**Hand-over after the visit: flying goggles for open cockpits**

The customer supplies flying clubs and schools that run open-cockpit aeroplanes. They want flying goggles with a separate lens for each eye, worn on an elastic strap over a soft helmet. Their present goggles fit few faces, mist up, and are thrown away when a lens cracks. They would take 30,000 pairs a year.

What they need:

- **Room on the face:** 90 mm from the helmet's brow edge to the top of the radio mask.
- **Mass:** 200 g at most, complete.
- **Fit:** the eye spacing adjusts by at least 5 mm, in gloves, to settings the pilot can find again by feel. It lets go only on a deliberate push of 5 to 15 N, and the halves must not come apart. Each side settles to the slope of the face by itself, over at least 30 degrees.
- **Strap:** the helmet's keepers take 25 mm webbing. The run round the back, temple to temple, is 380 to 500 mm. The strap comes off by hand for washing, without disturbing the lenses.
- **Strength:** a 50 N snatch on the strap, or across the nose, must do no damage.
- **Sight:** a green tint, and no more than 0.12 dioptre straight ahead. The pilot should see his wing tips by moving only his eyes.
- **Weather:** slipstream, rain, salt air, down to -30 °C. The lenses must stay clear of mist, and 1.5 mm grit must stay out.
- **Repair:** a cracked lens is changed at the airfield with a small screwdriver.

Works cost should be about 45 euros a pair, tooling spread over the first year.

We would make it in our usual way: moulding, machining, presswork, sewing, wire and tube forming, joining, heat treatment and finishing in house or close by, with our regular suppliers of castings, optics, textiles, springs, plastics and standard fasteners.

**Design reasoning**

**What the face and the strap ask for**

Three numbers set the frame: 90 mm of height, 200 g, and a 50 N snatch. In wear the strap pulls only 5 to 10 N, so the snatch sizes the metal. It comes in two ways: straight across the nose, and on a temple fitting along the line back to the nose.

Height first. A soft seal needs about 7 mm beyond the wall at the brow and nearly 10 mm at the cheek, and the wall itself flares 3 to 4 mm. With some 9 mm kept spare for helmets that sit low, that leaves a lens opening about 55 mm high.

To show the wing tips, the lens must wrap. I put it on a cylinder of 56.8 mm mean radius and run it from 4.5° on the nose side of straight ahead to 85° on the temple side. Its temple edge then lies 56 mm behind the hinge pins, well behind the eye.

**A bent window that doesn't act as a lens**

I choose hard-coated polycarbonate. Grit and wiping scratch it sooner than glass, but glass so near the eye could throw splinters into it. A bent sheet of even thickness has concentric faces, and those have power: -(n-1)t/(nR₁R₂). At 2 mm and n = 1.59 that is -0.23 dioptre, and to get under 0.12 the lens would have to be 1 mm thin. I move the centres of the two faces 1.3 mm apart along the line of sight instead. With radii of 57.55 and 56.05 mm the lens is 2.8 mm thick on the axis, and the power is -0.27 + 0.19 = about -0.08 dioptre. The price is a taper: beyond 67° the lens is under 2 mm, and at the temple it is 1.6 mm. Both faces stay plain cylinders, which keeps the optical supplier's mould simple. The lenses come tinted, hard-coated and V-edged, about 12 g each.

**Holding a lens that a club can change**

A rim rolled over the lens is cheapest, but a cracked lens would then scrap the cup. A separate screwed bezel works, but adds a second drawn piece for each eye. I choose one cup, slit at the temple and drawn shut by one M2 screw, as in a spectacle rim. The slit is 1.5 mm wide and gives the take-up. A 0.3 mm cover inside keeps the wind out of it.

The cup is 0.6 mm brass. It draws deeply, stands salt air under paint, and takes soft solder. It is about 235 mm round the rim and 21 mm in developed width, so it weighs some 25 g. At 0.5 mm a 50 N snatch would bring its wall to an estimated 290 MPa, close to yield; at 0.6 mm that falls to 290 x (0.5/0.6)² = 201 MPa. At 1 mm the pair would gain over 30 g, and each cup would be (1/0.6)³ = 4.6 times as stiff to spring open.

A rolled groove of 2 mm inside radius takes the lens's edge in a sponge channel, and behind the lens the wall steps in as a ledge. The cup must spring open for the lens, so it has to stay hard from drawing. Nothing hotter than soft solder touches it after its anneal.

Each cup has sixteen 1.3 mm holes, 21 mm² in all. Eight in the top wall lie under a hood with its mouth toward the nose, and eight in the bottom wall lie in the lee of the rim.

**Setting the eye spacing in gloves**

A friction slide with a thumbscrew needs about 50/0.15 = 330 N of grip to hold the snatch, and can be left loose. I want a positive lock. A sleeve, 21 x 16 mm on its face, carries a slide with three pairs of square openings at 3 mm pitch, so the travel is 6 mm. A spring plate behind the slide drops two lugs into a pair of openings. A button 11 mm across bends the plate's tongue back and lifts them out. The button's stem passes through a slot in the slide, whose ends are the stops, so the halves can't part even with the button held in.

The stem leans as the tongue bends. At the full 1 mm stroke it turns at least 6.7° (1 mm on 8.5 mm), which drops the button's edge a further 0.64 mm or more. I therefore stand the button 1.8 mm off the sleeve, and lengthen the sleeve's hole to 3.5 mm. By my estimate the lock lets go at about 0.7 mm, before the edge can touch the sleeve. A guard behind the tongue limits its bend and keeps it off the nose.

The tongue is 0.4 mm hard 301 stainless. On a rigid root it would need about 14 N; its frame flexes too, and I estimate 6 N to release.

A bridge milled from solid would spend machine time on every pair, which 45 euros won't carry. Sleeve, slide and hinge leaves are 1 mm half-hard brass strip from progressive dies, with the hinge loops curled in the same tool. Bends have 0.8 mm inside radius.

The sleeve's loops are joggled back to the pin, and each neck is 2.1 mm wide. A 50 N pull puts 25 N on each, 2.85 mm off its centre: 25 x 2.85/(2.1 x 1²/6) + 25/2.1 = 215 MPa. Such strip yields at about 330 MPa. Necks of 1.4 mm would reach 323 MPa. To make room for them the hinge leaf is 7.8 mm wide between the loops, and it keeps 9.2 mm at its foot, where the snatch bends it most. The foot meets the cup 8.7 mm behind the pin, so a pull straight across the nose brings it to 50 x 8.7/(9.2 x 1²/6) = 284 MPa. This is the weakest place in the bridge.

**Hinges, strap and seal**

Each cup hangs on a 2.5 mm upright pin with no spring, and strap tension swings it onto the face. One leaf serves both sides, turned over. Two rivets locate it on the cup and soft solder holds its whole foot.

Hanging the strap on the clamp screw would save a piece, but taking off the strap would then free the lens. I rivet a tapped post into the upper lug instead. The screw comes up into it from below, and an open spring hook snaps on and off the post. The hook's throat is 3.6 mm for a 4 mm post.

The hook carries a swivelling loop with a 26 mm slot for the helmet's 25 mm webbing. A three-bar adjuster sets the doubled length. Let out, the strap spans about 460 mm unstretched.

The cushions are moulded EPDM, which stays soft at -30 °C. Their lips stretch over the cup's rear flange, so no glue is needed.

**How it is made and goes together**

At 30,000 a year, dies pay for all the sheet pieces. Cups are drawn, annealed once, redrawn, pierced and rolled. Pins, button and posts are cold-headed brass. Lenses, sponge channel, rivets, screws and wave washers are bought, and the webbing is woven stock.

1. Push the spring plate into the sleeve, key it with the guard's two tenons, and soft-solder the guard to the sleeve. Solder doesn't wet the bare stainless. Wash and paint.
2. Push in the slide, pass the button through, and rivet its tail through the guard's hole.
3. Rivet each post in its upper lug, then lugs, slit cover and leaf to each cup, set the hood on its tabs, and solder hood and leaf in one heat. Paint.
4. Fit the lens in its channel, then the screw and the cushion.
5. Drop in the hinge pins and stake their rings.
6. Rivet the hooks to their loops, snap them on, thread the strap and sew its ends.

**Check against the brief**

- Height 90 mm: met, 81 mm over the cushions.
- Mass 200 g: met, about 156 g as modelled.
- Spacing 5 mm, found by feel, halves captive: met, 6 mm in three settings with two stops. Working it in gloves is to be tested.
- Release 5 to 15 N: missed at the button's rim, where it can let go below 5 N. In the middle I estimate 6 N, to be tested. On the side toward the tongue's root the rim is 3 mm from it, against the middle's 8.5 mm, which makes at least 6 x 8.5/3 = 17 N, and a thicker spring plate alone would add to that. The button must be smaller and the plate thicker, so that the whole rim lets go between 5 and 15 N; both sizes are to be worked out, and tested in gloves.
- Swing 30°: met. With the other side at rest, each cup swings 53° inward and over 150° outward.
- Strap 380 to 500 mm, 25 mm webbing: met. The longest run stretches it by 9%; for the shortest, the adjuster doubles at least 460 - 380 = 80 mm more of it.
- Strap off by hand, lenses undisturbed: met by layout. I estimate about 10 N, to be tested.
- 50 N snatch: to be tested. The hinge leaf's foot reaches 284 MPa, the sleeve's necks 215 MPa and the cup's wall an estimated 201 MPa, against about 330 MPa. The leaf's foot has the least margin, so the test must pull across the nose as well as on the strap.
- 0.12 dioptre: met by calculation, about 0.08.
- Green tint: met, the lens is specified in green polycarbonate.
- Wing tips: to be tested on heads.
- Grit of 1.5 mm: met, 1.3 mm holes and a covered slit.
- Mist, slipstream, rain, salt and cold: to be tested.
- Lens change: one screw by layout. The cup is then sprung open by hand, which is to be tested: at 0.6 mm it is (0.6/0.5)³ = 1.7 times as stiff as at 0.5 mm.
- 45 euros: not costed. Pieces, labour and tooling spread over the first year must be priced before release. Pressed strip, plain cylindrical lenses and fittings shared by both sides serve it.

One weak spot lies outside the brief: the lens is thin at the temple, and the ledge behind it has had no impact test. Splinters of glass could reach the eye there, which is why the lens is polycarbonate. It must still be impact-tested in its rim before any pair is released, and it will scratch sooner than glass.

**A light button**

The model below still has the 11 mm button and the 0.4 mm spring plate. No pair may be released until both are changed.

design.py (build123d, millimetres) builds the pieces and their assembly, and ends with product, the parts list, where each made piece names the folder of its shop programs. Its other words: bodies: what moves as one, the first standing still; joins: how the copies of a body hold; joints: a tree, each at 0 in the pose drawn; after: joints that move first; holds_by: the pair that keeps a setting, or hand, or load; stops: copies that meet at the end of a range; cables: drawn only; order: each copy with the way it comes from, and how far; show: about six seconds of the product at work; slack: loose by nature, but captive; along: threaded on before the wire is fixed; slings: cloth or cord fast to two bodies; in_place: wound, tied or threaded where it sits; limbs: a latch, tab or flap that bends as part of its piece; yearly: how many are made in a year; spec: the ratings, loads, sizes and flows of such a product.

FILE: design.py
"""Flying goggles: two drawn brass eyecups on a hinged bridge whose width is locked by a push button."""
from collections import namedtuple
from functools import cache
from itertools import pairwise
from math import acos, asin, atan2, copysign, cos, degrees, radians, sin, tau

from build123d import *


# Eyecup. Its own Y is the lens cylinder's axis and its Z the way it is drawn; angles count from straight ahead. Left and right are mirror images.
LENS_R, LENS_AXIS = 56.8, (21, 61)  # midway between the lens's faces
LENS_T, LENS_TAPER = 2.8, 1.3  # its faces' centres lie so far apart along the line of sight: it thins toward the temple and has next to no power
V_TIP, V_LAND = 1.4, 0.4  # the lens's square V-edge, out from the rim's centre line
CUP_T, CUP_DEPTH, CUP_ANGLE = 0.6, 13.5, 27
GROOVE_R, NECK_R, LIP_WRAP = 2, 0.9, 10
LEDGE, LEDGE_GAIN = 0.6, 0.4  # the wall steps in behind the lens, further where it flares, and seats the lens against a blow
FLANGE_R, FLANGE_W = 1, 1.8  # rear flange under the cushion's lip
NOSE_FLAT, TEMPLE_FLAT, TEMPLE_Z = 4.7, 8.5, 1.8  # flat seats for the hinge leaf and the lugs
SLIT = 1.5  # between the cup's two ends at the temple: the screw's take-up
COVER_T, COVER_W, COVER_LAP = 0.3, 12, 4  # riveted inside the upper end, it laps the lower
SQUEEZE = 0.3  # the sponge liner and the cushion's lip are drawn free, so far into the cup
# Round the rim: angle, height, flare of the wall, the cushion's reach outside the wall and inside it.
BROW = [(-4.5, NOSE_FLAT, 1, 3.6, 16), (-1.2, 8.5, 2, 3.6, 15.5), (8.5, 12.5, 3.6, 5.2, 14), (20, 16, 4.2, 6.5, 13.5), (35, 18, 4.3, 7.5, 12.5),
        (50, 18, 4, 7.2, 12.5), (65, 16.8, 3.6, 6.2, 12.5), (79.5, 14, 3.6, 5, 12), (85, TEMPLE_Z + TEMPLE_FLAT, 4, 4.5, 11.5)]
CHEEK = [(85, TEMPLE_Z - TEMPLE_FLAT, 4, 4.5, 10.5), (81, -13.5, 3.7, 5.6, 9.5), (71.5, -21.5, 3.4, 7, 8.5), (57, -30.3, 3.4, 8.5, 9), (42, -36, 3.3, 9.5, 11.5),
         (28, -37.6, 3.2, 9.8, 13), (16, -34.5, 2.2, 7.8, 12.5), (8, -28, 1, 5, 12.5), (4.5, -23, 0.7, 3.8, 15.5), (1.5, -17.5, 0.6, 3.3, 14.5),
         (-2.5, -10.5, 0.8, 3.4, 15), (-4.5, -NOSE_FLAT, 1, 3.6, 16)]
EYE = (9, -8)  # middle of the cushion's opening
PAD_GRIP, PAD_SWEEP, PAD_EDGE, PAD_T = 1.5, 6, 1.8, 2.6  # lip before the flange, set-back and thickness of the edges, web
HOOD_ANGLES, HOOD_R, HOOD_H, MOUTH_AT, MOUTH_TURN = (32, 37.5, 58), 3.6, 4.2, 1.8, 35
SOLDER_GAP = 0.1  # under the hood's foot and beside the guard
HOOD_SKIRT, HOOD_TAB_AT, HOOD_TAB_W, HOOD_TAB_L = 4.6, 0.3, 1.3, 0.9  # its skirt is trimmed to the wall, and leaves two tabs that locate it in holes
VENT_D, VENT_AT, VENT_COUNT, VENT_PITCH = 1.3, 0.55, 8, 2.7  # they keep out a 1.5 mm grain
TOP_VENT, LOW_VENT, LOW_VENT_AT = 38.5, 36, 0.34  # one row under the hood, one in the lee of the lower rim

# Bridge: x across, y toward the face, z along the hinge pins. The button bends the spring's tongue back, which lifts its two lugs out of the slide.
T, BEND_R, PLAY, END_PLAY = 1, 0.8, 0.05, 0.3  # half-hard strip
HINGE_X, PIN_D, LOOP_D, LOOP_SPAN, CURL = 14, 2.5, 2.6, 14.6, 290
LEAF_W, LEAF_BEND, LEAF_TAIL, LOOP_GAP = 9.2, 5.4, 11.4, 8.2  # the gap leaves the sleeve's necks 2.1 wide
LEAF_EYE_W, LEAF_STEP = 7.8, 3  # the leaf's width between the loops, and how far behind the pin's axis it widens to its foot
HEAD_D, HEAD_H, RING_D, RING_T = 4.2, 1.5, 4.4, 1.2
TAIL_D, TAIL_HOLE, STAKE_D, STAKE_H = 1.6, 1.7, 2.4, 0.4  # riveted ends of pins and button
RIVET_D, RIVET_HOLE, RIVET_AT, RIVET_PITCH = 1.5, 1.6, 9, 4.6
SLEEVE_L, SLEEVE_H, JOGGLE = 21, 16, 2.4
SLEEVE_LIP = 1.1
EDGE_PLAY, EDGE_BEVEL = 0.1, 0.5  # the slide's edges run in the crowns of the hems, and are bevelled clear of their radius
BUTTON_D, BUTTON_RIM, BUTTON_DOME, BUTTON_GAP = 11, 1, 0.8, 1.8
STEM_D, SLOT_W, STROKE = 2.4, 2.8, 1
STEM_TILT = 0.7  # the sleeve's hole is so much longer on the side that the stem leans to when pressed
NOTCHES, NOTCH_PITCH, NOTCH_W, NOTCH_Z = 3, 3, 2, 3.2  # two rows of square lock openings in the slide
SPRING_T, SPRING_L, SPRING_W, SPRING_SLIT = 0.4, 20.8, 12.8, 0.5
TONGUE_ROOT, ROOT_W, TONGUE_W, ROOT_R = -8.5, 5.4, 2.8, 0.9  # the tapered tongue and its frame flex together; the lock lets go at about 6 N
TONGUE_FREE = 0.8  # degrees that the tongue is set toward the slide, so that it presses on it
TOOTH_X, TOOTH_W, TOOTH_Z, TOOTH_BEND, TOOTH_FLAT = 2, 1.7, 1.8, 42, 0.3  # the tongue's locking lugs
GUARD_T, GUARD_L, GUARD_X, GUARD_DEPTH = 0.7, 13, 2.5, 1.32  # stops the tongue, and leaves its root free
TENON_X, TENON_L, TENON_H, PUNCH_HOLE = 6.3, 2.4, 0.35, 3.2  # the guard's tenons key the spring plate; the button is riveted through its hole
TRAVEL = (NOTCHES - 1) * NOTCH_PITCH
LOOP_R = (LOOP_D + T) / 2
SLIDE_Y = -LOOP_R
SLEEVE_Y = SLIDE_Y - T - PLAY
SPRING_Y = SLIDE_Y + T / 2 + PLAY + SPRING_T / 2
HEM_Z, SLIDE_W = SLEEVE_H / 2 - T - BEND_R, SLEEVE_H - 2 * (T + EDGE_PLAY)
GUARD_W = 2 * (HEM_Z - SLEEVE_LIP - SOLDER_GAP)
PRESSED = degrees(STROKE / -TONGUE_ROOT)

# Temple clamp and strap. The screw draws the slit cup shut on the lens. It runs up into the post, which is riveted in the upper lug and carries the strap's hook.
LUG_W, LUG_L, LUG_TIP, LUG_EYE, LUG_AT, LUG_RIVET = 9, 9.4, 2.8, 6.8, 8.1, 7.1  # a screw closes the cup, as in a spectacle rim
SCREW_D, SCREW_L, SCREW_HOLE = 2, 8, 2.2  # ISO 7045 M2
WASHER_D, WASHER_H = 5, 0.5  # DIN 137 M2
POST_D, POST_L, SPIGOT_D, SPIGOT_HOLE, FLARE_D, FLARE_H = 4, 4.1, 3, 3.1, 3.8, 0.3
HOOK_T, HOOK_W, HOOK_BORE = 0.6, 3.8, 5.4
HOOK_LEG, HOOK_THROAT = 3.5, 3.6  # the open hook springs on and off the post with about 10 N
HOOK_L, HOOK_PAD, SWIVEL_HEAD = 13.7, 6.5, 0.8
LUG_GAP = POST_L + SLIT
HOOK_Z = TEMPLE_Z + SLIT / 2
WEB_W, WEB_T, WEB_SLOT, BAR, BUCKLE_T = 25, 1, 26, 2.4, 1.5  # slots for 25 mm webbing
LOOP_SLOT_AT, LOOP_SLOT_W = 6.5, 3
ADJUSTER_Y, ADJUSTER_TURN, ADJUSTER_SLOT = 78, 35, 3.6
LAP, LAP_AT, LAP_R = 18, 7, 3  # sewn ends
TACKS, TACK_D = (13, 16), 0.6  # rows of bar tacks across each lap
RUN_TURN, RUN, SWEEP_R, SAG_AT, BIGHT_R, BIGHT_AT = 125, 57, 40, (-42, 111), 20, (-75.5, 26)
SLACK = [(9, 26, -9), (23, 1, -35), (61.5, 13, 3), (23, 4, 35), (5, 44, -5)]
LEAN, RISE = 40.5, 64.14
CUP_SWING = {1: [-53, 154], -1: [-53, 158.5]}  # from the other cushion to the sleeve; the other cup is free too, and gives way before these ends take load
HOOK_SWING, LOOP_SWING = [-175, 25], [-112, 32]  # from cup to cushion, and from screw to lug

Station = namedtuple("Station", "lens front rear ledge wing lip")


def loop(points):
    """A closed line through a point for each row of BROW and CHEEK, straight at the temple and at the nose."""
    n = len(BROW)
    temple, nose = Edge.make_line(points[n - 1], points[n]), Edge.make_line(points[-1], points[0])
    curve = lambda p, k, start, end: Edge.make_spline(p, [start % 0 * (p[1] - p[0]).length / (k[1] - k[0]), end % 0 * (p[-1] - p[-2]).length / (k[-1] - k[-2])], parameters=k, scale=False)
    return Wire([curve(points[:n], KNOTS[:n], nose, temple), temple, curve(points[n:], KNOTS[n:], temple, nose), nose])


def on_lens(angle, height):
    return Vector(0, height, LENS_R).rotate(Axis.Y, angle - CUP_ANGLE)


def across(line, point, forward):
    """The plane square to a line at a point: x out of the cup, y forward."""
    along = line.tangent_at(point)
    return Plane(point, x_dir=forward.cross(along), z_dir=along)


def stations():
    """For each row, the section planes at the lens's edge and at the wall's front and rear."""
    rim, rows = loop(RIM), BROW + CHEEK
    ledges = [LEDGE + LEDGE_GAIN * row[2] for row in rows]
    back = [p + across(rim, p, Vector(0, 0, 1)).x_dir * (row[2] + ledge) - Vector(0, 0, CUP_DEPTH) for p, row, ledge in zip(RIM, rows, ledges)]
    edge, inset = loop(back), lambda plane, ledge: plane.shift_origin(plane.origin - plane.x_dir * ledge)
    return [Station(across(rim, p, Vector(p.X, 0, p.Z)), inset(across(rim, p, p - q), ledge), inset(across(edge, q, p - q), ledge), ledge, *row[3:])
            for p, q, row, ledge in zip(RIM, back, rows, ledges)]


RIM = [on_lens(*row[:2]) for row in BROW + CHEEK]
KNOTS = [sum((b - a).length for a, b in pairwise(RIM[:k + 1])) for k in range(len(RIM))]
STATIONS = stations()


def spot(plane, x, y):
    return plane.from_local_coords((x, y))


def arc(plane, centre, radius, start, end):
    return Edge.make_three_point_arc(*(spot(plane, centre[0] + radius * cos(radians(a)), centre[1] + radius * sin(radians(a))) for a in (start, (start + end) / 2, end)))


def chain(*items, close=True):
    """Points and curves in order, with the gaps between them bridged by straight lines."""
    ends = [(i @ 0, i @ 1) if isinstance(i, Edge) else (i, i) for i in items]
    gaps = [Edge.make_line(a[1], b[0]) for a, b in pairwise(ends + ends[:close]) if (a[1] - b[0]).length > 1e-4]
    return gaps + [i for i in items if isinstance(i, Edge)]


def skin(section):
    """The faces that a section sweeps as it is carried round the rim."""
    faces = []
    for edges in zip(*map(section, STATIONS)):
        steps = 1 if edges[0].geom_type == GeomType.LINE else 8
        faces += Shell.make_loft([loop([e @ (k / steps) for e in edges]) for k in range(steps + 1)]).faces()
    return faces


def carried(section):
    return Solid(Shell(skin(section)))


def wall_plane(station, behind):
    """On the outside of a flat seat of the wall: x rearward, z outward."""
    way = (station.rear.origin - station.front.origin).normalized()
    at = spot(station.front, CUP_T, 0) + way * behind
    return Plane((at.X, 0, at.Z), x_dir=way, z_dir=station.front.x_dir)


@cache
def wall_line(share):
    """The line round the wall's outside at a share of its depth."""
    return loop([spot(s.front, CUP_T, 0) * (1 - share) + spot(s.rear, CUP_T, 0) * share for s in STATIONS])


def on_wall(angle, height=1, share=VENT_AT):
    """The plane that touches the top wall (height 1) or the bottom wall (-1) at a share of its depth: x along the wall, z outward."""
    line, near = wall_line(share), on_lens(angle, 0) - Vector(0, 0, share * CUP_DEPTH)
    at = line.closest_points(Edge.make_line(near + Vector(0, height * 15), near + Vector(0, height * 45)))[0]
    return Plane(at, x_dir=line.tangent_at(at), z_dir=line.tangent_at(at).cross(wall_line(1).closest_points(at)[0] - at))


def flange(s, out):
    """The wall's rear end, on its inner face (out = 0) or its outer (out = CUP_T)."""
    r = FLANGE_R + CUP_T
    return [arc(s.rear, (r, r), r - out, 180, 270), spot(s.rear, FLANGE_W, out)]


def backward(items):
    return [i.reversed() if isinstance(i, Edge) else i for i in items[::-1]]


def lip_angle(s):
    return degrees(atan2(s.lens.y_dir.dot(s.front.y_dir), s.lens.y_dir.dot(s.front.x_dir))) + LIP_WRAP


def neck_angle(s):
    return degrees(acos((CUP_T + NECK_R - s.ledge) / (GROOVE_R + CUP_T + NECK_R)))


def cup_section(s):
    neck = neck_angle(s)
    side = lambda out: [arc(s.front, (s.ledge, 0), GROOVE_R + out, lip_angle(s), -neck),
                        arc(s.front, (CUP_T + NECK_R, -(GROOVE_R + CUP_T + NECK_R) * sin(radians(neck))), NECK_R + CUP_T - out, 180 - neck, 180), *flange(s, out)]
    return chain(*side(CUP_T), *backward(side(0)))


NOSE = wall_plane(STATIONS[0], 0)
TEMPLE = wall_plane(STATIONS[len(BROW)], LUG_AT).shift_origin(wall_plane(STATIONS[len(BROW)], LUG_AT).origin + Vector(0, TEMPLE_Z, 0))
HOOD_SEAT = on_wall(HOOD_ANGLES[1])
HOOD_PATH = Edge.make_three_point_arc(*[tuple(HOOD_SEAT.to_local_coords(on_wall(a).origin))[:2] for a in HOOD_ANGLES])
HOOD_TABS = [Pos(HOOD_PATH @ HOOD_TAB_AT + Vector(0, 0, side).cross(HOOD_PATH % HOOD_TAB_AT) * (HOOD_R - CUP_T / 2)) for side in (1, -1)]
FIXINGS = [*[NOSE * Pos(RIVET_AT, side * RIVET_PITCH / 2) for side in (1, -1)],
           *[TEMPLE * Pos(side * RIVET_PITCH / 2, end * LUG_RIVET) for side in (1, -1) for end in (1, -1)], *[HOOD_SEAT * tab for tab in HOOD_TABS]]
VENTS = [seat for k in range(VENT_COUNT) for seat in (on_wall(TOP_VENT + k * VENT_PITCH), on_wall(LOW_VENT + k * VENT_PITCH, -1, LOW_VENT_AT))]


def handed(shape, side):
    return shape if side > 0 else shape.mirror(Plane.YZ)


def mirrored(plane):
    flip = lambda v: Vector(-v.X, v.Y, v.Z)
    return Plane(flip(plane.origin), x_dir=-flip(plane.x_dir), z_dir=flip(plane.z_dir))


@cache
def make_cup(section=cup_section):
    with BuildPart() as cup:
        add(carried(section))
        with Locations(*VENTS):
            Cylinder(VENT_D / 2, 2, mode=Mode.SUBTRACT)
        with Locations(*FIXINGS):
            Cylinder(RIVET_HOLE / 2, 3, mode=Mode.SUBTRACT)
        with Locations(TEMPLE):
            Box(3 * CUP_DEPTH, SLIT, CUP_DEPTH, mode=Mode.SUBTRACT)
    return cup.part


AHEAD = on_lens(0, 0).normalized()


def v_edge(s, half):
    """Round the lens's V-edge, from one face to the other."""
    inner = V_TIP + V_LAND / 2 - half
    return [spot(s.lens, x, y) for x, y in ((inner, half), (V_TIP, V_LAND / 2), (V_TIP, -V_LAND / 2), (inner, -half))]


@cache
def make_lens():
    over, apart = 0.3, LENS_T - LENS_TAPER
    grinder = carried(lambda s: chain(*v_edge(s, LENS_T / 2 + over), spot(s.lens, 3, -3), spot(s.lens, 3, 3)))
    with BuildPart() as lens:
        with BuildSketch(Plane.XZ):
            for face, mode in ((1 / 2, Mode.ADD), (-1 / 2, Mode.SUBTRACT)):
                with Locations(Plane.XZ.to_local_coords(AHEAD * face * LENS_TAPER)):
                    Circle(LENS_R + face * apart, mode=mode)
        extrude(amount=LENS_R, both=True)
        add(grinder, mode=Mode.SUBTRACT)
    return lens.solids().sort_by(SortBy.VOLUME)[0]


@cache
def make_liner():
    wrap, free = 90 + LIP_WRAP, GROOVE_R + SQUEEZE
    inner = free * cos(radians(wrap))
    half = lambda s: (LENS_T - LENS_TAPER * (1 - s.lens.y_dir.dot(AHEAD))) / 2
    return carried(lambda s: chain(arc(s.lens, (0, 0), free, -wrap, wrap), spot(s.lens, inner, half(s)), *v_edge(s, half(s)), spot(s.lens, inner, -half(s))))


def cushion_sides(s):
    """The cushion's section from its outer edge to its inner: the side toward the cup, and the side toward the face."""
    back, q = Vector(0, 0, -1), s.rear.origin
    out = Vector(s.rear.x_dir.X, s.rear.x_dir.Y).normalized()
    inward = Vector(EYE[0] - q.X, EYE[1] - q.Y).normalized()
    wing, lip = q + out * s.wing + back * PAD_SWEEP, q + inward * s.lip + back * (PAD_T + 0.5)
    top, seat = spot(s.rear, CUP_T - SQUEEZE, CUP_T + PAD_GRIP), spot(s.rear, -1, 0)
    front = [Edge.make_bezier(wing, wing - back * PAD_EDGE, q + out * (FLANGE_W + 2.2) - back * 1.5, spot(s.rear, FLANGE_W + 1.4, CUP_T + PAD_GRIP), top),
             arc(s.rear, (FLANGE_R + CUP_T - SQUEEZE, FLANGE_R + CUP_T), FLANGE_R, 180, 270), spot(s.rear, FLANGE_W + 0.2, CUP_T), spot(s.rear, FLANGE_W + 0.2, 0),
             Edge.make_bezier(seat, seat + inward * 3, lip - back * PAD_EDGE * 0.7, lip)]
    face = [Edge.make_bezier(wing, wing + back * PAD_EDGE, wing + back * PAD_EDGE - out * 2, q + back * PAD_T * 1.5),
            Edge.make_bezier(q + back * PAD_T * 1.5, q + back * PAD_T * 1.1 + inward * 4, lip + back * PAD_EDGE, lip)]
    return front, face


@cache
def make_cushion():
    return carried(lambda s: chain(*cushion_sides(s)[0], *backward(cushion_sides(s)[1])))


def blister(half):
    """A half section, x across and y up, carried along both sides of the hood and round its ends."""
    start, end = (Plane(HOOD_PATH @ k, x_dir=Vector(0, 0, 1).cross(HOOD_PATH % k), z_dir=HOOD_PATH % k) for k in (0, 1))
    with BuildPart() as part:
        revolve(end * (half + half.mirror(Plane.YZ)), Axis(HOOD_PATH.arc_center, (0, 0, -1)), degrees(HOOD_PATH.length / HOOD_PATH.radius))
        revolve(start * half, Axis(start.origin, (0, 0, 1)), 180)
        revolve(end * half, Axis(end.origin, (0, 0, -1)), 180)
    return part.part


@cache
def make_hood():
    with BuildSketch() as half:
        SlotCenterPoint((0, -2 * HOOD_R), (0, HOOD_H - HOOD_R), 2 * HOOD_R)
        offset(amount=-CUP_T, mode=Mode.SUBTRACT)
        with Locations((0, -HOOD_SKIRT)):
            Rectangle(2 * HOOD_R, 3 * HOOD_R, align=Align.MIN, mode=Mode.INTERSECT)
    with BuildSketch(Plane.XZ) as wall:  # the foot is trimmed straight across to the wall's curve
        with BuildLine():
            foot = Spline([(p.X, p.Z + SOLDER_GAP) for p in (HOOD_SEAT.to_local_coords(on_wall(a).origin) for a in range(HOOD_ANGLES[0] - 7, HOOD_ANGLES[2] + 8, 4))])
            Polyline(foot @ 1, (foot @ 1) - (0, HOOD_SKIRT), (foot @ 0) - (0, 2 * HOOD_SKIRT), foot @ 0)
        make_face()
        with Locations(*[(tab.position.X, 0) for tab in HOOD_TABS]):
            Rectangle(HOOD_TAB_W, 2 * HOOD_TAB_L, mode=Mode.SUBTRACT)
    with BuildPart() as hood:
        add(blister(half.sketch))
        split(bisect_by=Plane(HOOD_PATH @ 0, z_dir=(HOOD_PATH % 0).rotate(Axis.Z, MOUTH_TURN)).offset(-MOUTH_AT))
        extrude(wall.sketch, amount=3 * HOOD_R, both=True, mode=Mode.SUBTRACT)
    return hood.part


def course(*pegs):
    """The centre line of a bent strip. It runs from peg to peg (x, y, r), round each to the left if r > 0; a fourth number curls an end so far."""
    ways = [atan2(b[1] - a[1], b[0] - a[0]) - asin((b[2] - a[2]) / Vector(b[0] - a[0], b[1] - a[1]).length) for a, b in pairwise(pegs)]
    touch = lambda peg, way: Vector(peg[0] + peg[2] * sin(way), peg[1] - peg[2] * cos(way))
    edges = []
    for peg, before, after, following in zip(pegs, [None, *ways], [*ways, None], [*pegs[1:], None]):
        if peg[2]:
            hand = copysign(1, peg[2])
            turn = hand * (radians(peg[3]) if len(peg) > 3 else (after - before) * hand % tau)
            start = after - turn if before is None else before
            edges.append(Edge.make_three_point_arc(*(touch(peg, start + turn * k / 2) for k in range(3))))
        if following:
            edges.append(Edge.make_line(touch(peg, after), touch(following, after)))
    return edges


def pegs_at(place, *pegs):
    return [(*tuple((place * Pos(x, y)).position)[:2], r) for x, y, r in pegs]


def both_edges(*corners):
    """An outline of corners (x, y, radius) from its upper half."""
    return [*corners, *[(x, -y, r) for x, y, r in corners[::-1]]]


def outline(corners):
    with BuildSketch() as sketch:
        with BuildLine():
            FilletPolyline(*[c[:2] for c in corners], radius=[c[2] for c in corners], close=True)
        make_face()
    return sketch.sketch


def strip(path, t, width, corners=None, plane=Plane.XY):
    """A strip bent along its centre line, and cut to an outline seen from the front."""
    with BuildPart() as part:
        with BuildSketch(plane):
            trace(path, t)
        extrude(amount=width / 2, both=True)
        if corners:
            with BuildSketch(Plane.XZ):
                add(outline(corners))
            extrude(amount=50, both=True, mode=Mode.INTERSECT)
    return part.part


def seen_from_above(plane):
    """A flat seat of the right cup, in the bridge's frame: x outward from the wall, z up."""
    seat = CUP_PLACE[1] * plane.location
    return Plane(seat.position, x_dir=seat.z_axis.direction, z_dir=(0, 0, 1)).location

CUP_PLACE = {side: Pos(side * LENS_AXIS[0], LENS_AXIS[1]) * Rot(0, 0, side * CUP_ANGLE) * Rot(90, 0, 0) for side in (1, -1)}
LEAF_SEAT, LUG_SEAT = Pos(-HINGE_X, 0) * seen_from_above(NOSE), seen_from_above(TEMPLE)
BEND_MID = BEND_R + T / 2
LEAF_PATH = course((0, 0, -LOOP_R, CURL), *pegs_at(LEAF_SEAT, (T / 2 + BEND_MID, -LEAF_BEND, BEND_MID), (T / 2, -LEAF_TAIL, 0)))
SLIDE_END, SHOULDER = SLEEVE_L / 2 - 0.2, -SLEEVE_L / 2 - 0.2
SLIDE_PATH = course((SLIDE_END, SLIDE_Y, 0), (-HINGE_X, 0, -LOOP_R, CURL))
ARM_PATH = course((0, SLEEVE_Y, 0), (SLEEVE_L / 2, SLEEVE_Y + BEND_MID, BEND_MID), (SLEEVE_L / 2 + JOGGLE, SLIDE_Y - BEND_MID, -BEND_MID), (HINGE_X, 0, LOOP_R, CURL))
HEM_PATH = course((SLEEVE_Y + 2 * BEND_MID, HEM_Z - SLEEVE_LIP, 0), (SLEEVE_Y + BEND_MID, HEM_Z, BEND_MID), (SLEEVE_Y + BEND_MID, -HEM_Z, BEND_MID), (SLEEVE_Y + 2 * BEND_MID, SLEEVE_LIP - HEM_Z, 0))

GUARD_R = GUARD_T * (BEND_R / T + 0.5)
GUARD_PATH = course((0, (GUARD_T - GUARD_W) / 2, 0), *[(GUARD_DEPTH + GUARD_T / 2 - GUARD_R, side * ((GUARD_W - GUARD_T) / 2 - GUARD_R), GUARD_R) for side in (-1, 1)], (0, (GUARD_W - GUARD_T) / 2, 0))
TOOTH_R = 6.5 * SPRING_T
TOOTH_PATH = course((0, 0, 0), (-TOOTH_R, TOOTH_Z, TOOTH_R), *pegs_at(Pos(-TOOTH_R, TOOTH_Z) * Rot(0, 0, TOOTH_BEND), (TOOTH_R, TOOTH_FLAT, 0)))
TOOTH_END, TONGUE_TIP = sum(e.length for e in TOOTH_PATH), TOOTH_X + TOOTH_W / 2
LUG_Y = (LUG_GAP + T) / 2
LUG_PATH = course((T / 2, LUG_L, 0), (T / 2 + BEND_MID, LUG_Y + BEND_MID, BEND_MID), (LUG_EYE + LUG_TIP, LUG_Y, 0))
HOOK_R = (HOOK_BORE + HOOK_T) / 2
HOOK_PATH = course((HOOK_L + HOOK_PAD / 2, -HOOK_R, 0), (0, 0, -HOOK_R), (HOOK_LEG, HOOK_THROAT + HOOK_T - HOOK_R, 0))


def arms(root, end):
    """The upper half of two hinge loops, from the outer edge inward."""
    return [(end, LOOP_SPAN / 2, 0), (end, LOOP_GAP / 2, 0), (root, LOOP_GAP / 2, 0.4)]


def slide_outline(end=-HINGE_X - 3):
    return both_edges((SLIDE_END, SLIDE_W / 2, 1), (SHOULDER, SLIDE_W / 2, 0.2), (SHOULDER - 0.5, LOOP_SPAN / 2, 0.5), *arms(LOOP_R + T / 2 + 0.2 - HINGE_X, end))


def arm_corners(end=HINGE_X + 3):  # a relief notch parts the folded edge from the joggled loops
    return [(SLEEVE_L / 2 + T, HEM_Z, 0.2), (SLEEVE_L / 2 + T, LOOP_SPAN / 2, 0.5), *arms(SLEEVE_L / 2 - 0.1, end)]


def make_sleeve():
    with BuildPart() as sleeve:
        add(strip(HEM_PATH, T, SLEEVE_L, plane=Plane.YZ))
        add(strip(ARM_PATH, T, LOOP_SPAN, both_edges((0, HEM_Z, 0), *arm_corners())))
        with BuildSketch(Plane.XZ), Locations((STEM_TILT / 2, 0)):
            SlotCenterToCenter(STEM_TILT, SLOT_W)
        extrude(amount=5, mode=Mode.SUBTRACT)
    return sleeve.part


SLOT_ENDS = (0.1, TRAVEL)
NOTCH_PAIRS = [[(TOOTH_X + k * NOTCH_PITCH, z) for z in (NOTCH_Z, -NOTCH_Z)] for k in range(NOTCHES)]


def make_slide():
    with BuildPart() as slide:
        add(strip(SLIDE_PATH, T, LOOP_SPAN, slide_outline()))
        with BuildSketch(Plane.XZ):  # the slot's ends are the two stops
            with Locations((sum(SLOT_ENDS) / 2, 0)):
                SlotCenterToCenter(SLOT_ENDS[1] - SLOT_ENDS[0], SLOT_W)
            with Locations(*NOTCH_PAIRS):
                RectangleRounded(NOTCH_W, NOTCH_W, 0.2)
        extrude(amount=3, mode=Mode.SUBTRACT)
        with BuildSketch(Plane.YZ.offset(SHOULDER)), Locations(*[(SLIDE_Y - T / 2, side * SLIDE_W / 2) for side in (1, -1)]):
            RegularPolygon(EDGE_BEVEL, 4)
        extrude(amount=SLIDE_END - SHOULDER, mode=Mode.SUBTRACT)
    return slide.part


def spring_window(tooth_end=TOOTH_END):
    """The cut that frees the tongue and its locking lugs."""
    left, border = TONGUE_TIP - TOOTH_W, TOOTH_END + SPRING_SLIT
    tongue = both_edges((TONGUE_ROOT, ROOT_W / 2, ROOT_R), (left, TONGUE_W / 2, 0.2), (left, tooth_end, 0.2), (TONGUE_TIP, tooth_end, 0.2))
    return both_edges((TONGUE_ROOT, border, ROOT_R), (TONGUE_TIP + SPRING_SLIT, border, 0.3)) + tongue[::-1]


MORTISE = (TENON_L + 0.1, GUARD_T + 0.2)
MORTISES = [(TENON_X, side * (GUARD_W - GUARD_T) / 2) for side in (1, -1)]


def make_spring_plate():
    with BuildPart() as plate:
        with BuildSketch(Plane.XZ):
            RectangleRounded(SPRING_L, SPRING_W, 1)
            with Locations(*MORTISES):
                RectangleRounded(*MORTISE, 0.1, mode=Mode.SUBTRACT)
            add(outline(spring_window()), mode=Mode.SUBTRACT)
            with Locations((TOOTH_X, 0)), PolarLocations(TOOTH_Z, 2, 90):
                Rectangle(TOOTH_END - TOOTH_Z + 0.1, TOOTH_W + SPRING_SLIT, align=(Align.MIN, Align.CENTER), mode=Mode.SUBTRACT)
        extrude(amount=SPRING_T / 2, both=True)
        tooth = strip(TOOTH_PATH[1:], SPRING_T, TOOTH_W, plane=Plane.YZ.offset(TOOTH_X))
        add([tooth, tooth.mirror(Plane.XY)])
        with Locations(Plane.XZ):
            Hole(TAIL_HOLE / 2)
    return plate.part


def make_guard():
    with BuildPart() as guard:
        add(Pos(GUARD_X, 0) * strip(GUARD_PATH, GUARD_T, GUARD_L, plane=Plane.YZ))
        with Locations(*[(x, -TENON_H / 2, z) for x, z in MORTISES]):
            Box(TENON_L, TENON_H, GUARD_T)
        with Locations(Plane.XZ):
            Hole(PUNCH_HOLE / 2)
    return guard.part


def riveted_end(grip, headed):
    """The half section of a tail below z = 0, headed over behind its grip or still straight."""
    if headed:
        return [(0, -grip - STAKE_H), (STAKE_D / 2, -grip - STAKE_H), (STAKE_D / 2, -grip), (TAIL_D / 2, -grip), (TAIL_D / 2, 0)]
    length = grip + STAKE_H * (STAKE_D / TAIL_D) ** 2
    return [(0, -length), (TAIL_D / 2, -length), (TAIL_D / 2, 0)]


STEM_L = 2 * (T + PLAY) + BUTTON_GAP
PIN_L, SWIVEL_L = LOOP_SPAN + END_PLAY, BUCKLE_T + END_PLAY


def make_button(headed=True):
    top = STEM_L + BUTTON_RIM
    with BuildPart() as button:
        with BuildSketch(Plane.XZ) as half:
            with BuildLine():
                side = Polyline((0, top + BUTTON_DOME), *riveted_end(SPRING_T, headed), (STEM_D / 2, 0), (STEM_D / 2, STEM_L), (BUTTON_D / 2, STEM_L), (BUTTON_D / 2, top))
                TangentArc(side @ 0, side @ 1, tangent=(1, 0))
            make_face()
            fillet(half.vertices().group_by(Axis.X)[-1], 0.45)
        revolve()
    return button.part


def shoulder_pin(length, head, grip, headed):
    """Its tail is riveted against the shoulder, so that what turns on it keeps its play."""
    with BuildPart() as pin:
        with BuildSketch(Plane.XZ) as half:
            Polygon(*riveted_end(grip, headed), (PIN_D / 2, 0), (PIN_D / 2, length), (HEAD_D / 2, length), (HEAD_D / 2, length + head), (0, length + head), align=None)
            fillet(half.vertices().group_by(Axis.X)[-1].sort_by(Axis.Y)[-1], 0.3)
        revolve()
    return pin.part


def make_hinge_pin(headed=True):
    return shoulder_pin(PIN_L, HEAD_H, RING_T, headed)


def make_swivel_pin(headed=True):
    return shoulder_pin(SWIVEL_L, SWIVEL_HEAD, HOOK_T, headed)


def make_ring():
    with BuildPart() as ring:
        Cylinder(RING_D / 2, RING_T, align=(Align.CENTER, Align.CENTER, Align.MAX))
        Hole(TAIL_HOLE / 2)
    return ring.part


LEAF_RIVETS = [LEAF_SEAT * Pos(T, -RIVET_AT, side * RIVET_PITCH / 2) * Rot(0, 90, 0) for side in (1, -1)]


def make_hinge_leaf():
    with BuildPart() as leaf:
        add(strip(LEAF_PATH, T, LEAF_W))
        with Locations((0, 0, LEAF_W), (0, 0, -LEAF_W)):  # narrowed between the loops
            Box(4 * LOOP_D, 2 * LEAF_STEP, 2 * LEAF_W - LEAF_EYE_W, mode=Mode.SUBTRACT)
        with Locations(*LEAF_RIVETS):
            Hole(RIVET_HOLE / 2, 2 * T)
    return leaf.part


def lug_outline(start=-1):
    return both_edges((start, LUG_W / 2, 0.6), (T + BEND_R + 1, LUG_W / 2, 2), (LUG_EYE + LUG_TIP, LUG_TIP * 0.8, LUG_TIP - 0.2))


LUG_RIVETS = [Pos(T, LUG_RIVET, side * RIVET_PITCH / 2) * Rot(0, 90, 0) for side in (1, -1)]


def make_lug(hole):
    with BuildPart() as lug:
        add(strip(LUG_PATH, T, LUG_W, lug_outline()))
        with Locations(Pos(LUG_EYE, LUG_Y) * Rot(-90, 0, 0)):
            Hole(hole / 2)
        with Locations(*LUG_RIVETS):
            Hole(RIVET_HOLE / 2)
    return lug.part


COVER_OUTLINE = both_edges((-COVER_LAP, COVER_W / 2, 1), (LUG_L, COVER_W / 2, 1))
COVER_HOLES = [(LUG_RIVET, side * RIVET_PITCH / 2) for side in (1, -1)]


def make_slit_cover():
    with BuildPart() as cover:
        with BuildSketch():
            add(outline(COVER_OUTLINE))
            with Locations(*COVER_HOLES):
                Circle(RIVET_HOLE / 2, mode=Mode.SUBTRACT)
        extrude(amount=-COVER_T)
    return cover.part


def make_post(headed=True):
    """Tapped M2 below z = 0; its hollow spigot is flared over the lug."""
    r, bore = SPIGOT_D / 2, SCREW_HOLE / 2
    length = T + FLARE_H * (FLARE_D**2 - SCREW_HOLE**2) / (SPIGOT_D**2 - SCREW_HOLE**2)
    end = [(r, T), (FLARE_D / 2, T), (FLARE_D / 2, T + FLARE_H), (bore, T + FLARE_H)] if headed else [(r, length), (bore, length)]
    with BuildPart() as post:
        with BuildSketch(Plane.XZ):
            Polygon((SCREW_D / 2, -POST_L), (POST_D / 2, -POST_L), (POST_D / 2, 0), (r, 0), *end, (bore, 0), (SCREW_D / 2, 0), align=None)
        revolve()
    return post.part


def hook_outline(end=-HOOK_BORE):
    return both_edges((HOOK_L + HOOK_PAD / 2, HOOK_PAD / 2, HOOK_PAD / 2 - 0.05), (HOOK_L - 1.5, HOOK_PAD / 2, 3), (HOOK_L - 5, HOOK_W / 2, 3), (end, HOOK_W / 2, 0.4))


def make_hook():
    with BuildPart() as hook:
        add(strip(HOOK_PATH, HOOK_T, HOOK_PAD, hook_outline()))
        with Locations(Pos(HOOK_L, 0) * Rot(90, 0, 0)):
            Hole(TAIL_HOLE / 2)
    return hook.part


FRAME_H = WEB_SLOT + 2 * BAR
LOOP_BAR = LOOP_SLOT_AT + (LOOP_SLOT_W + BAR) / 2
LOOP_OUTLINE = [(-4, 0, 6), (LOOP_SLOT_AT - 3.5, FRAME_H / 2, 3), (LOOP_BAR + BAR / 2, FRAME_H / 2, 3), (LOOP_BAR + BAR / 2, -FRAME_H / 2, 3), (LOOP_SLOT_AT - 3.5, -FRAME_H / 2, 3)]
ADJUSTER_OUTLINE = both_edges(*[(side * (1.5 * BAR + ADJUSTER_SLOT), FRAME_H / 2, 3) for side in (-1, 1)])
ADJUSTER_SLOTS = [side * (BAR + ADJUSTER_SLOT) / 2 for side in (-1, 1)]


def make_strap_loop():
    with BuildPart() as plate:
        with BuildSketch():
            add(outline(LOOP_OUTLINE))
            Circle(LOOP_D / 2, mode=Mode.SUBTRACT)
            with Locations((LOOP_SLOT_AT, 0)):
                RectangleRounded(LOOP_SLOT_W, WEB_SLOT, 0.6, mode=Mode.SUBTRACT)
        extrude(amount=BUCKLE_T / 2, both=True)
    return plate.part


def make_adjuster():
    with BuildPart() as plate:
        with BuildSketch():
            add(outline(ADJUSTER_OUTLINE))
            with Locations(*[(x, 0) for x in ADJUSTER_SLOTS]):
                RectangleRounded(ADJUSTER_SLOT, WEB_SLOT, 0.6, mode=Mode.SUBTRACT)
        extrude(amount=BUCKLE_T / 2, both=True)
    return plate.part


POSE = Pos(0, 0, RISE) * Rot(-LEAN, 0, 0)
STRAP_EYE = (LUG_SEAT * Pos(LUG_EYE, 0, HOOK_Z - TEMPLE_Z)).position
LOOP_X = STRAP_EYE.X + (HOOK_BORE - SWIVEL_L) / 2
STRAP_PLACE = Pos((POSE * Pos(0, STRAP_EYE.Y + HOOK_L, HOOK_Z)).position)
WRAP, LAYER = Vector(BAR, BUCKLE_T).length / 2 + WEB_T / 2, WEB_T + PLAY
MIDDLE_BAR = Pos(2 * WRAP - LOOP_X, ADJUSTER_Y)
RIGHT_BAR = Pos(LOOP_X, LOOP_BAR) * Rot(0, 0, RUN_TURN)
STRAP_PATH = course(
    *pegs_at(RIGHT_BAR, (LAP, LAYER - WRAP, 0), (LAP_AT, LAYER - WRAP + LAP_R, -LAP_R), (0, 0, WRAP), (RUN, SWEEP_R - WRAP, SWEEP_R)),  # sewn round the right loop
    (*SAG_AT, -SWEEP_R),  # behind the head
    *pegs_at(MIDDLE_BAR, (0, 0, WRAP + LAYER), (-WRAP - LAYER - BIGHT_R, -LAP_AT, -BIGHT_R)),  # through the adjuster
    (*BIGHT_AT, BIGHT_R), (-LOOP_X, LOOP_BAR, WRAP), *pegs_at(Pos(WRAP - LOOP_X, 0), *SLACK),  # round the left loop and back
    *pegs_at(MIDDLE_BAR, (0, 0, -WRAP), (LAYER - WRAP + LAP_R, -LAP_AT, LAP_R), (LAYER - WRAP, -LAP, 0)))  # sewn round the middle bar


def make_strap():
    return strip(STRAP_PATH, WEB_T, WEB_W)


def make_rivet(d, grip):
    """A solid round-head rivet as set, from z = 0 to -grip."""
    with BuildPart() as rivet:
        with BuildSketch(Plane.XZ):
            with BuildLine():
                for z, way in ((0, 1), (-grip, -1)):
                    TangentArc((0, z + way * 0.6 * d), (0.875 * d, z), tangent=(1, 0))
                Polyline((0.875 * d, 0), (d / 2, 0), (d / 2, -grip), (0.875 * d, -grip))
                Line((0, 0.6 * d), (0, -grip - 0.6 * d))
            make_face()
        revolve()
    return rivet.part


def make_screw():
    with BuildPart() as screw:
        Cylinder(SCREW_D, 0.8 * SCREW_D, align=(Align.CENTER, Align.CENTER, Align.MIN))
        fillet(screw.edges().sort_by(Axis.Z)[-1], 0.45 * SCREW_D)
        Cylinder(SCREW_D / 2, SCREW_L, align=(Align.CENTER, Align.CENTER, Align.MAX))
        with BuildSketch(Plane.XY.offset(0.8 * SCREW_D)):
            Rectangle(SCREW_D, 0.5)
            Rectangle(0.5, SCREW_D)
        extrude(amount=-1, mode=Mode.SUBTRACT)
    return screw.part


def make_washer():
    """A wave washer, pressed nearly flat."""
    with BuildPart() as washer:
        Cylinder(WASHER_D / 2, WASHER_H, align=(Align.CENTER, Align.CENTER, Align.MIN))
        Hole(SCREW_HOLE / 2)
    return washer.part


def twin(place, side, z=0):
    """The place of a fitting on either side: on the left it is turned over about its own height z."""
    return POSE * Pos(0, 0, z) * Rot(0, 90 - 90 * side, 0) * Pos(0, 0, -z) * place


SIDES = (1, -1)
HOOD_PLACE = {1: HOOD_SEAT.location, -1: mirrored(HOOD_SEAT).location}
HOOK_PLACE = Pos(STRAP_EYE) * Rot(0, 0, 90)
UPPER, LOWER = ({s: twin(LUG_SEAT * Rot(90 * s * up, 0, 0), s, TEMPLE_Z) for s in SIDES} for up in (1, -1))
WASHER_Z = TEMPLE_Z - LUG_GAP / 2 - T - WASHER_H

if __name__ == "__main__":
    leaf, rivet, pin, ring = make_hinge_leaf(), make_rivet(RIVET_D, T + CUP_T), make_hinge_pin(), make_ring()
    upper, lower, cover, post = make_lug(SPIGOT_HOLE), make_lug(SCREW_HOLE), make_slit_cover(), make_post()
    screw, washer, cover_rivet = make_screw(), make_washer(), make_rivet(RIVET_D, T + CUP_T + COVER_T)
    hook, swivel, strap_loop = make_hook(), make_swivel_pin(), make_strap_loop()
    assembly = Compound(children=[
        POSE * make_sleeve(),  # Sleeve-1
        POSE * make_slide(),  # Slide-1
        POSE * Pos(0, SPRING_Y) * make_spring_plate(),  # Spring plate-1
        POSE * Pos(0, SPRING_Y - SPRING_T / 2) * Rot(90, 0, 0) * make_button(),  # Button-1
        POSE * Pos(0, SPRING_Y + SPRING_T / 2) * make_guard(),  # Guard-1
        *[POSE * Pos(s * HINGE_X, 0, -PIN_L / 2) * pin for s in SIDES],  # Hinge pin
        *[POSE * Pos(s * HINGE_X, 0, -PIN_L / 2) * ring for s in SIDES],  # Ring
        *[twin(Pos(HINGE_X, 0), s) * leaf for s in SIDES],  # Hinge leaf
        *[twin(Pos(HINGE_X, 0) * place, s) * rivet for s in SIDES for place in LEAF_RIVETS],  # Leaf rivet
        POSE * CUP_PLACE[1] * make_cup(),  # Right cup-1
        POSE * CUP_PLACE[-1] * handed(make_cup(), -1),  # Left cup-1
        POSE * CUP_PLACE[1] * HOOD_PLACE[1] * make_hood(),  # Right hood-1
        POSE * CUP_PLACE[-1] * HOOD_PLACE[-1] * handed(make_hood(), -1),  # Left hood-1
        POSE * CUP_PLACE[1] * make_lens(),  # Right lens-1
        POSE * CUP_PLACE[-1] * handed(make_lens(), -1),  # Left lens-1
        POSE * CUP_PLACE[1] * make_liner(),  # Right liner-1
        POSE * CUP_PLACE[-1] * handed(make_liner(), -1),  # Left liner-1
        POSE * CUP_PLACE[1] * make_cushion(),  # Right cushion-1
        POSE * CUP_PLACE[-1] * handed(make_cushion(), -1),  # Left cushion-1
        *[UPPER[s] * upper for s in SIDES],  # Upper lug
        *[LOWER[s] * lower for s in SIDES],  # Lower lug
        *[UPPER[s] * Pos(-CUP_T, 0) * Plane.YZ.location * cover for s in SIDES],  # Slit cover
        *[UPPER[s] * place * cover_rivet for s in SIDES for place in LUG_RIVETS],  # Cover rivet
        *[LOWER[s] * place * rivet for s in SIDES for place in LUG_RIVETS],  # Lug rivet
        *[POSE * Pos(s * STRAP_EYE.X, STRAP_EYE.Y, WASHER_Z) * Rot(180, 0, 0) * screw for s in SIDES],  # Temple screw
        *[POSE * Pos(s * STRAP_EYE.X, STRAP_EYE.Y, WASHER_Z) * washer for s in SIDES],  # Lock washer
        *[POSE * Pos(s * STRAP_EYE.X, STRAP_EYE.Y, TEMPLE_Z + LUG_GAP / 2) * post for s in SIDES],  # Strap post
        *[twin(HOOK_PLACE, s, HOOK_Z) * hook for s in SIDES],  # Hook
        *[twin(HOOK_PLACE * Pos(HOOK_L, -HOOK_BORE / 2) * Rot(-90, 0, 0), s, HOOK_Z) * swivel for s in SIDES],  # Swivel pin
        *[STRAP_PLACE * Pos(s * LOOP_X, 0) * Plane.YZ.location * strap_loop for s in SIDES],  # Strap loop
        STRAP_PLACE * make_strap(),  # Strap-1
        STRAP_PLACE * MIDDLE_BAR * Rot(0, 0, ADJUSTER_TURN) * Rot(90, 0, 0) * make_adjuster(),  # Adjuster-1
    ])


def at(x, y, z=0):
    return list((POSE * Pos(x, y, z)).position)


def way(place, x, y, z):
    return list((place * Pos(x, y, z)).position - place.position)


OLIVE, UP, DOWN, FRONT, BACK = "#3f3d2c paint", way(POSE, 0, 0, 1), way(POSE, 0, 0, -1), way(POSE, 0, -1, 0), way(POSE, 0, 1, 0)
HANDS = [(1, "Right", 1), (-1, "Left", 2)]
FREE = {"holds_by": "hand", "lifted": True}
rivets = lambda n, *names: [f"{name} rivet-{k}" for name in names for k in (2 * n - 1, 2 * n)]
made = lambda folder, finish=OLIVE, material="brass C260", **more: {"folder": folder, "material": material, "finish": finish, **more}
product = {
    "name": "Flying goggles",
    "yearly": 30000,

    "pieces": {
        "Sleeve": made("sleeve"), "Slide": made("slide"), "Guard": made("guard"), "Hinge leaf": made("hinge_leaf"), "Ring": made("ring"),
        "Button": made("button", set=True), "Hinge pin": made("hinge_pin", set=True), "Swivel pin": made("swivel_pin", "nickel", set=True),
        "Spring plate": made("spring_plate", "stainless steel", "stainless spring steel 301", flexible=True),
        # The cup is hard from drawing and rolling, and only soft solder heats it: with the screw out it springs the 2 mm that the lens needs
        **{f"{hand} cup": made(f"{hand.lower()}_cup", flexible=True) for _, hand, _ in HANDS},
        **{f"{hand} hood": made(f"{hand.lower()}_hood") for _, hand, _ in HANDS},
        **{f"{hand} cushion": made(f"{hand.lower()}_cushion", "#8f8d88 rubber", "rubber EPDM") for _, hand, _ in HANDS},
        **{f"{hand} lens": {"bought": f"curved goggle lens R57.55 / R56.05, 2.8 thick on its axis and tapered, hard-coated green polycarbonate, V-edged, {hand.lower()}", "material": "polycarbonate", "finish": "clear green plastic", "grams": 12} for _, hand, _ in HANDS},
        **{f"{hand} liner": {"bought": "closed-cell EPDM sponge channel for 2.4 mm glass, cut to length", "material": "foam", "finish": "black rubber", "grams": 0.5} for _, hand, _ in HANDS},
        "Upper lug": made("upper_lug"), "Lower lug": made("lower_lug"), "Slit cover": made("slit_cover"),
        "Strap post": made("strap_post", set=True, threads=[{"male": False, "d": SCREW_D, "pitch": 0.4, "from": [0, 0, -POST_L], "to": [0, 0, 0]}]),
        "Hook": made("hook", "stainless steel", "stainless spring steel 301", flexible=True), "Strap loop": made("strap_loop", "nickel"), "Adjuster": made("adjuster", "nickel"),
        "Strap": made("strap", "#7a5232 fabric", "fabric"),
        **{f"{name} rivet": {"bought": f"RIVET 1.5x{grip}", "material": "brass C260", "finish": OLIVE} for name, grip in (("Leaf", 1.6), ("Lug", 1.6), ("Cover", 1.9))},
        "Temple screw": {"bought": "ISO7045 M2x8", "material": "stainless steel 304"},
        "Lock washer": {"bought": "DIN137 M2", "material": "stainless spring steel 301"},
    },

    "bodies": {
        "sleeve": ["Sleeve-1"],
        "slide": ["Slide-1", "Hinge pin-2", "Ring-2"],  # both hinge pins are captive but free to turn in their loops
        **{f"{hand.lower()} cup": [*[f"{hand} {p}-1" for p in ("cup", "hood", "lens", "liner", "cushion")], *rivets(n, "Leaf", "Lug", "Cover"),
                                   *[f"{p}-{n}" for p in ("Hinge leaf", "Upper lug", "Lower lug", "Slit cover", "Temple screw", "Lock washer", "Strap post")]] for _, hand, n in HANDS},
        **{f"{hand.lower()} hook": [f"Hook-{n}", f"Swivel pin-{n}"] for _, hand, n in HANDS},
        "right loop": ["Strap loop-1"],
        "left loop": ["Strap loop-2", "Adjuster-1"],
    },
    "joins": [["Button-1", "Spring plate-1", "stake"],
              ["Guard-1", "Sleeve-1", "solder"],  # soft solder, which doesn't wet the bare stainless spring and leaves it its temper
              *[join for _, hand, n in HANDS for join in (
                  [f"Hinge pin-{n}", f"Ring-{n}", "stake"], [f"Swivel pin-{n}", f"Hook-{n}", "stake"], [f"Strap post-{n}", f"Upper lug-{n}", "stake"],
                  *[[piece, f"{hand} cup-1", "solder"] for piece in (f"{hand} hood-1", f"Hinge leaf-{n}")],  # soft solder in one heat under 250 C, after tabs and rivets have located them
                  [f"{hand} cup-1", f"{hand} liner-1", "clamp"],
                  [f"{hand} cushion-1", f"{hand} cup-1", "snap"])]],  # the rubber lip is stretched over the flange
    "limbs": [{"name": "button", "of": "Spring plate-1", "box": [[TONGUE_ROOT, -2, -TOOTH_END], [TONGUE_TIP + 0.1, 1, TOOTH_END]],
               "at": at(TONGUE_ROOT, SPRING_Y), "axis": UP, "range": [0, PRESSED], "with": ["Button-1"]}],  # the tongue bends in a curve, and its frame with it
    "joints": [
        {"name": "width", "type": "slide", "on": "sleeve", "moves": "slide", "at": at(0, SLIDE_Y), "axis": [-1, 0, 0], "range": [0, TRAVEL], "after": {"button": PRESSED}, "holds_by": ["Spring plate-1", "Slide-1"]},
        *[{"name": f"{hand.lower()} hinge", "type": "hinge", "on": on, "moves": f"{hand.lower()} cup", "at": at(s * HINGE_X, 0), "axis": way(POSE, 0, 0, -s), "range": CUP_SWING[s], **FREE}
          for (s, hand, _), on in zip(HANDS, ("sleeve", "slide"))],
        *[joint for s, hand, _ in HANDS for joint in (
            {"name": f"{hand.lower()} hook", "type": "hinge", "on": f"{hand.lower()} cup", "moves": f"{hand.lower()} hook", "at": at(s * STRAP_EYE.X, STRAP_EYE.Y, HOOK_Z), "axis": way(POSE, 0, 0, s), "range": HOOK_SWING, "slack": True, **FREE},
            {"name": f"{hand.lower()} swivel", "type": "hinge", "on": f"{hand.lower()} hook", "moves": f"{hand.lower()} loop", "at": at(s * LOOP_X, STRAP_EYE.Y + HOOK_L, HOOK_Z), "axis": [1, 0, 0], "range": LOOP_SWING, **FREE})],
    ],
    "stops": [*[{"joint": "width", "at": end, "between": ["Slide-1", "Button-1"]} for end in (0, TRAVEL)],
              {"joint": "button", "at": PRESSED, "between": ["button", "Guard-1"]},
              *[{"joint": f"{hand.lower()} hinge", "at": end, "between": pair} for s, hand, _ in HANDS
                for end, pair in zip(CUP_SWING[s], (["Right cushion-1", "Left cushion-1"][::s], [f"{hand} cup-1", "Sleeve-1"]))]],
    "spec": {"grams": 156, "loads": [{"on": "Hinge pin-2", "newtons": 50, "way": [-1, 0, 0]},  # a pull reaches the lock through the free hinge's pin
                                     *[{"on": f"Strap post-{n}", "newtons": 50, "way": way(POSE, s * (STRAP_EYE.X - HINGE_X), STRAP_EYE.Y, 0)} for s, _, n in HANDS]]},
    "slings": [["Strap-1", "right loop", "left loop"]],  # elastic; each end is sewn to the strap itself, and it runs freely through the left loop
    "cables": [{"d": TACK_D, "finish": "#b08a5c fabric", "through": [[body, list((STRAP_PLACE * bar * Pos(x, LAYER - WRAP + WEB_T / 2, z)).position), [0, 0, 1]] for z in (1 - WEB_W / 2, WEB_W / 2 - 1)]}
               for body, bar in (("right loop", RIGHT_BAR), ("left loop", MIDDLE_BAR * Rot(0, 0, -90))) for x in TACKS],  # the stitches
    "order": [
        {"put": ["Sleeve-1"]},
        {"put": ["Spring plate-1"], "from": [-1, 0, 0], "travel": 30},
        {"put": ["Guard-1"], "from": BACK, "travel": 5},  # soldered on a steel mandrel in the slide's place, then washed and painted; all that moves goes in cold
        {"put": ["Slide-1"], "from": [-1, 0, 0], "travel": 30},  # it pushes out a blade that holds the tongue back
        {"put": ["Button-1"], "from": FRONT, "travel": 10},
        *[step for s, hand, n in HANDS for step in (
            {"group": f"{hand} eyecup", "steps": [
                {"put": [f"{hand} cup-1"]},
                {"group": f"{hand} lug", "steps": [{"put": [f"Upper lug-{n}"]}, {"put": [f"Strap post-{n}"], "from": DOWN, "travel": 8}]},
                {"put": [f"@{hand} lug"], "from": way(UPPER[s], 1, 0, 0), "travel": 15},
                {"put": [f"Lower lug-{n}"], "from": way(LOWER[s], 1, 0, 0), "travel": 15},
                {"put": [f"Slit cover-{n}"], "from": way(twin(LUG_SEAT, s), 0, 1, 0), "travel": 30},
                {"put": rivets(n, "Lug", "Cover"), "from": way(UPPER[s], 1, 0, 0), "travel": 8},
                {"put": [f"Hinge leaf-{n}"], "from": way(twin(LEAF_SEAT, s), 1, 0, 0), "travel": 15},
                {"put": rivets(n, "Leaf"), "from": way(twin(LEAF_SEAT, s), 1, 0, 0), "travel": 8},
                {"put": [f"{hand} hood-1"], "from": way(POSE * CUP_PLACE[s] * HOOD_PLACE[s], 0, 0, 1), "travel": 15},  # the cup is painted after this step
                {"group": f"{hand} glazing", "steps": [{"put": [f"{hand} lens-1"]}, {"put": [f"{hand} liner-1"], "in_place": "wound"}]},
                {"put": [f"@{hand} glazing"], "from": way(POSE * CUP_PLACE[s], 0, 0, 1), "travel": 40},  # nose and cheek edge first, then the brow's lip is sprung over it
                {"put": [f"Lock washer-{n}"], "from": DOWN, "travel": 8},
                {"put": [f"Temple screw-{n}"], "from": DOWN, "travel": 12},
                {"put": [f"{hand} cushion-1"], "from": way(POSE * CUP_PLACE[s], 0, 0, -1), "travel": 40}]},
            {"put": [f"@{hand} eyecup"], "from": [s, 0, 0], "travel": 30},
            {"put": [f"Hinge pin-{n}"], "from": UP, "travel": 25},
            {"put": [f"Ring-{n}"], "from": DOWN, "travel": 5},
            {"group": f"{hand} fitting", "steps": [{"put": [f"Hook-{n}"]}, {"put": [f"Strap loop-{n}"], "from": [-s, 0, 0], "travel": 5},
                                                   {"put": [f"Swivel pin-{n}"], "from": [-s, 0, 0], "travel": 8}]},
            {"put": [f"@{hand} fitting"], "path": [way(POSE, 0, -HOOK_LEG - 0.5, 0), way(POSE, s * 1.5, -1.5, 0), [s * 15, 0, 0]]})],
        {"put": ["Strap-1"], "in_place": "threaded"},
        {"put": ["Adjuster-1"], "along": "Strap-1"},  # the strap is threaded through loops and adjuster in one pass, and its ends are sewn last
    ],
    "show": [{"move": {"button": PRESSED}, "seconds": 0.6}, {"move": {"width": TRAVEL}, "seconds": 1}, {"move": {"button": 0}, "seconds": 0.4},
             {"move": {"right hinge": 25, "left hinge": 25}, "seconds": 1.3}, {"move": {"right hinge": 0, "left hinge": 0}, "seconds": 1.3},
             {"move": {"button": PRESSED}, "seconds": 0.4}, {"move": {"width": 0}, "seconds": 0.8}, {"move": {"button": 0}, "seconds": 0.4}],
}
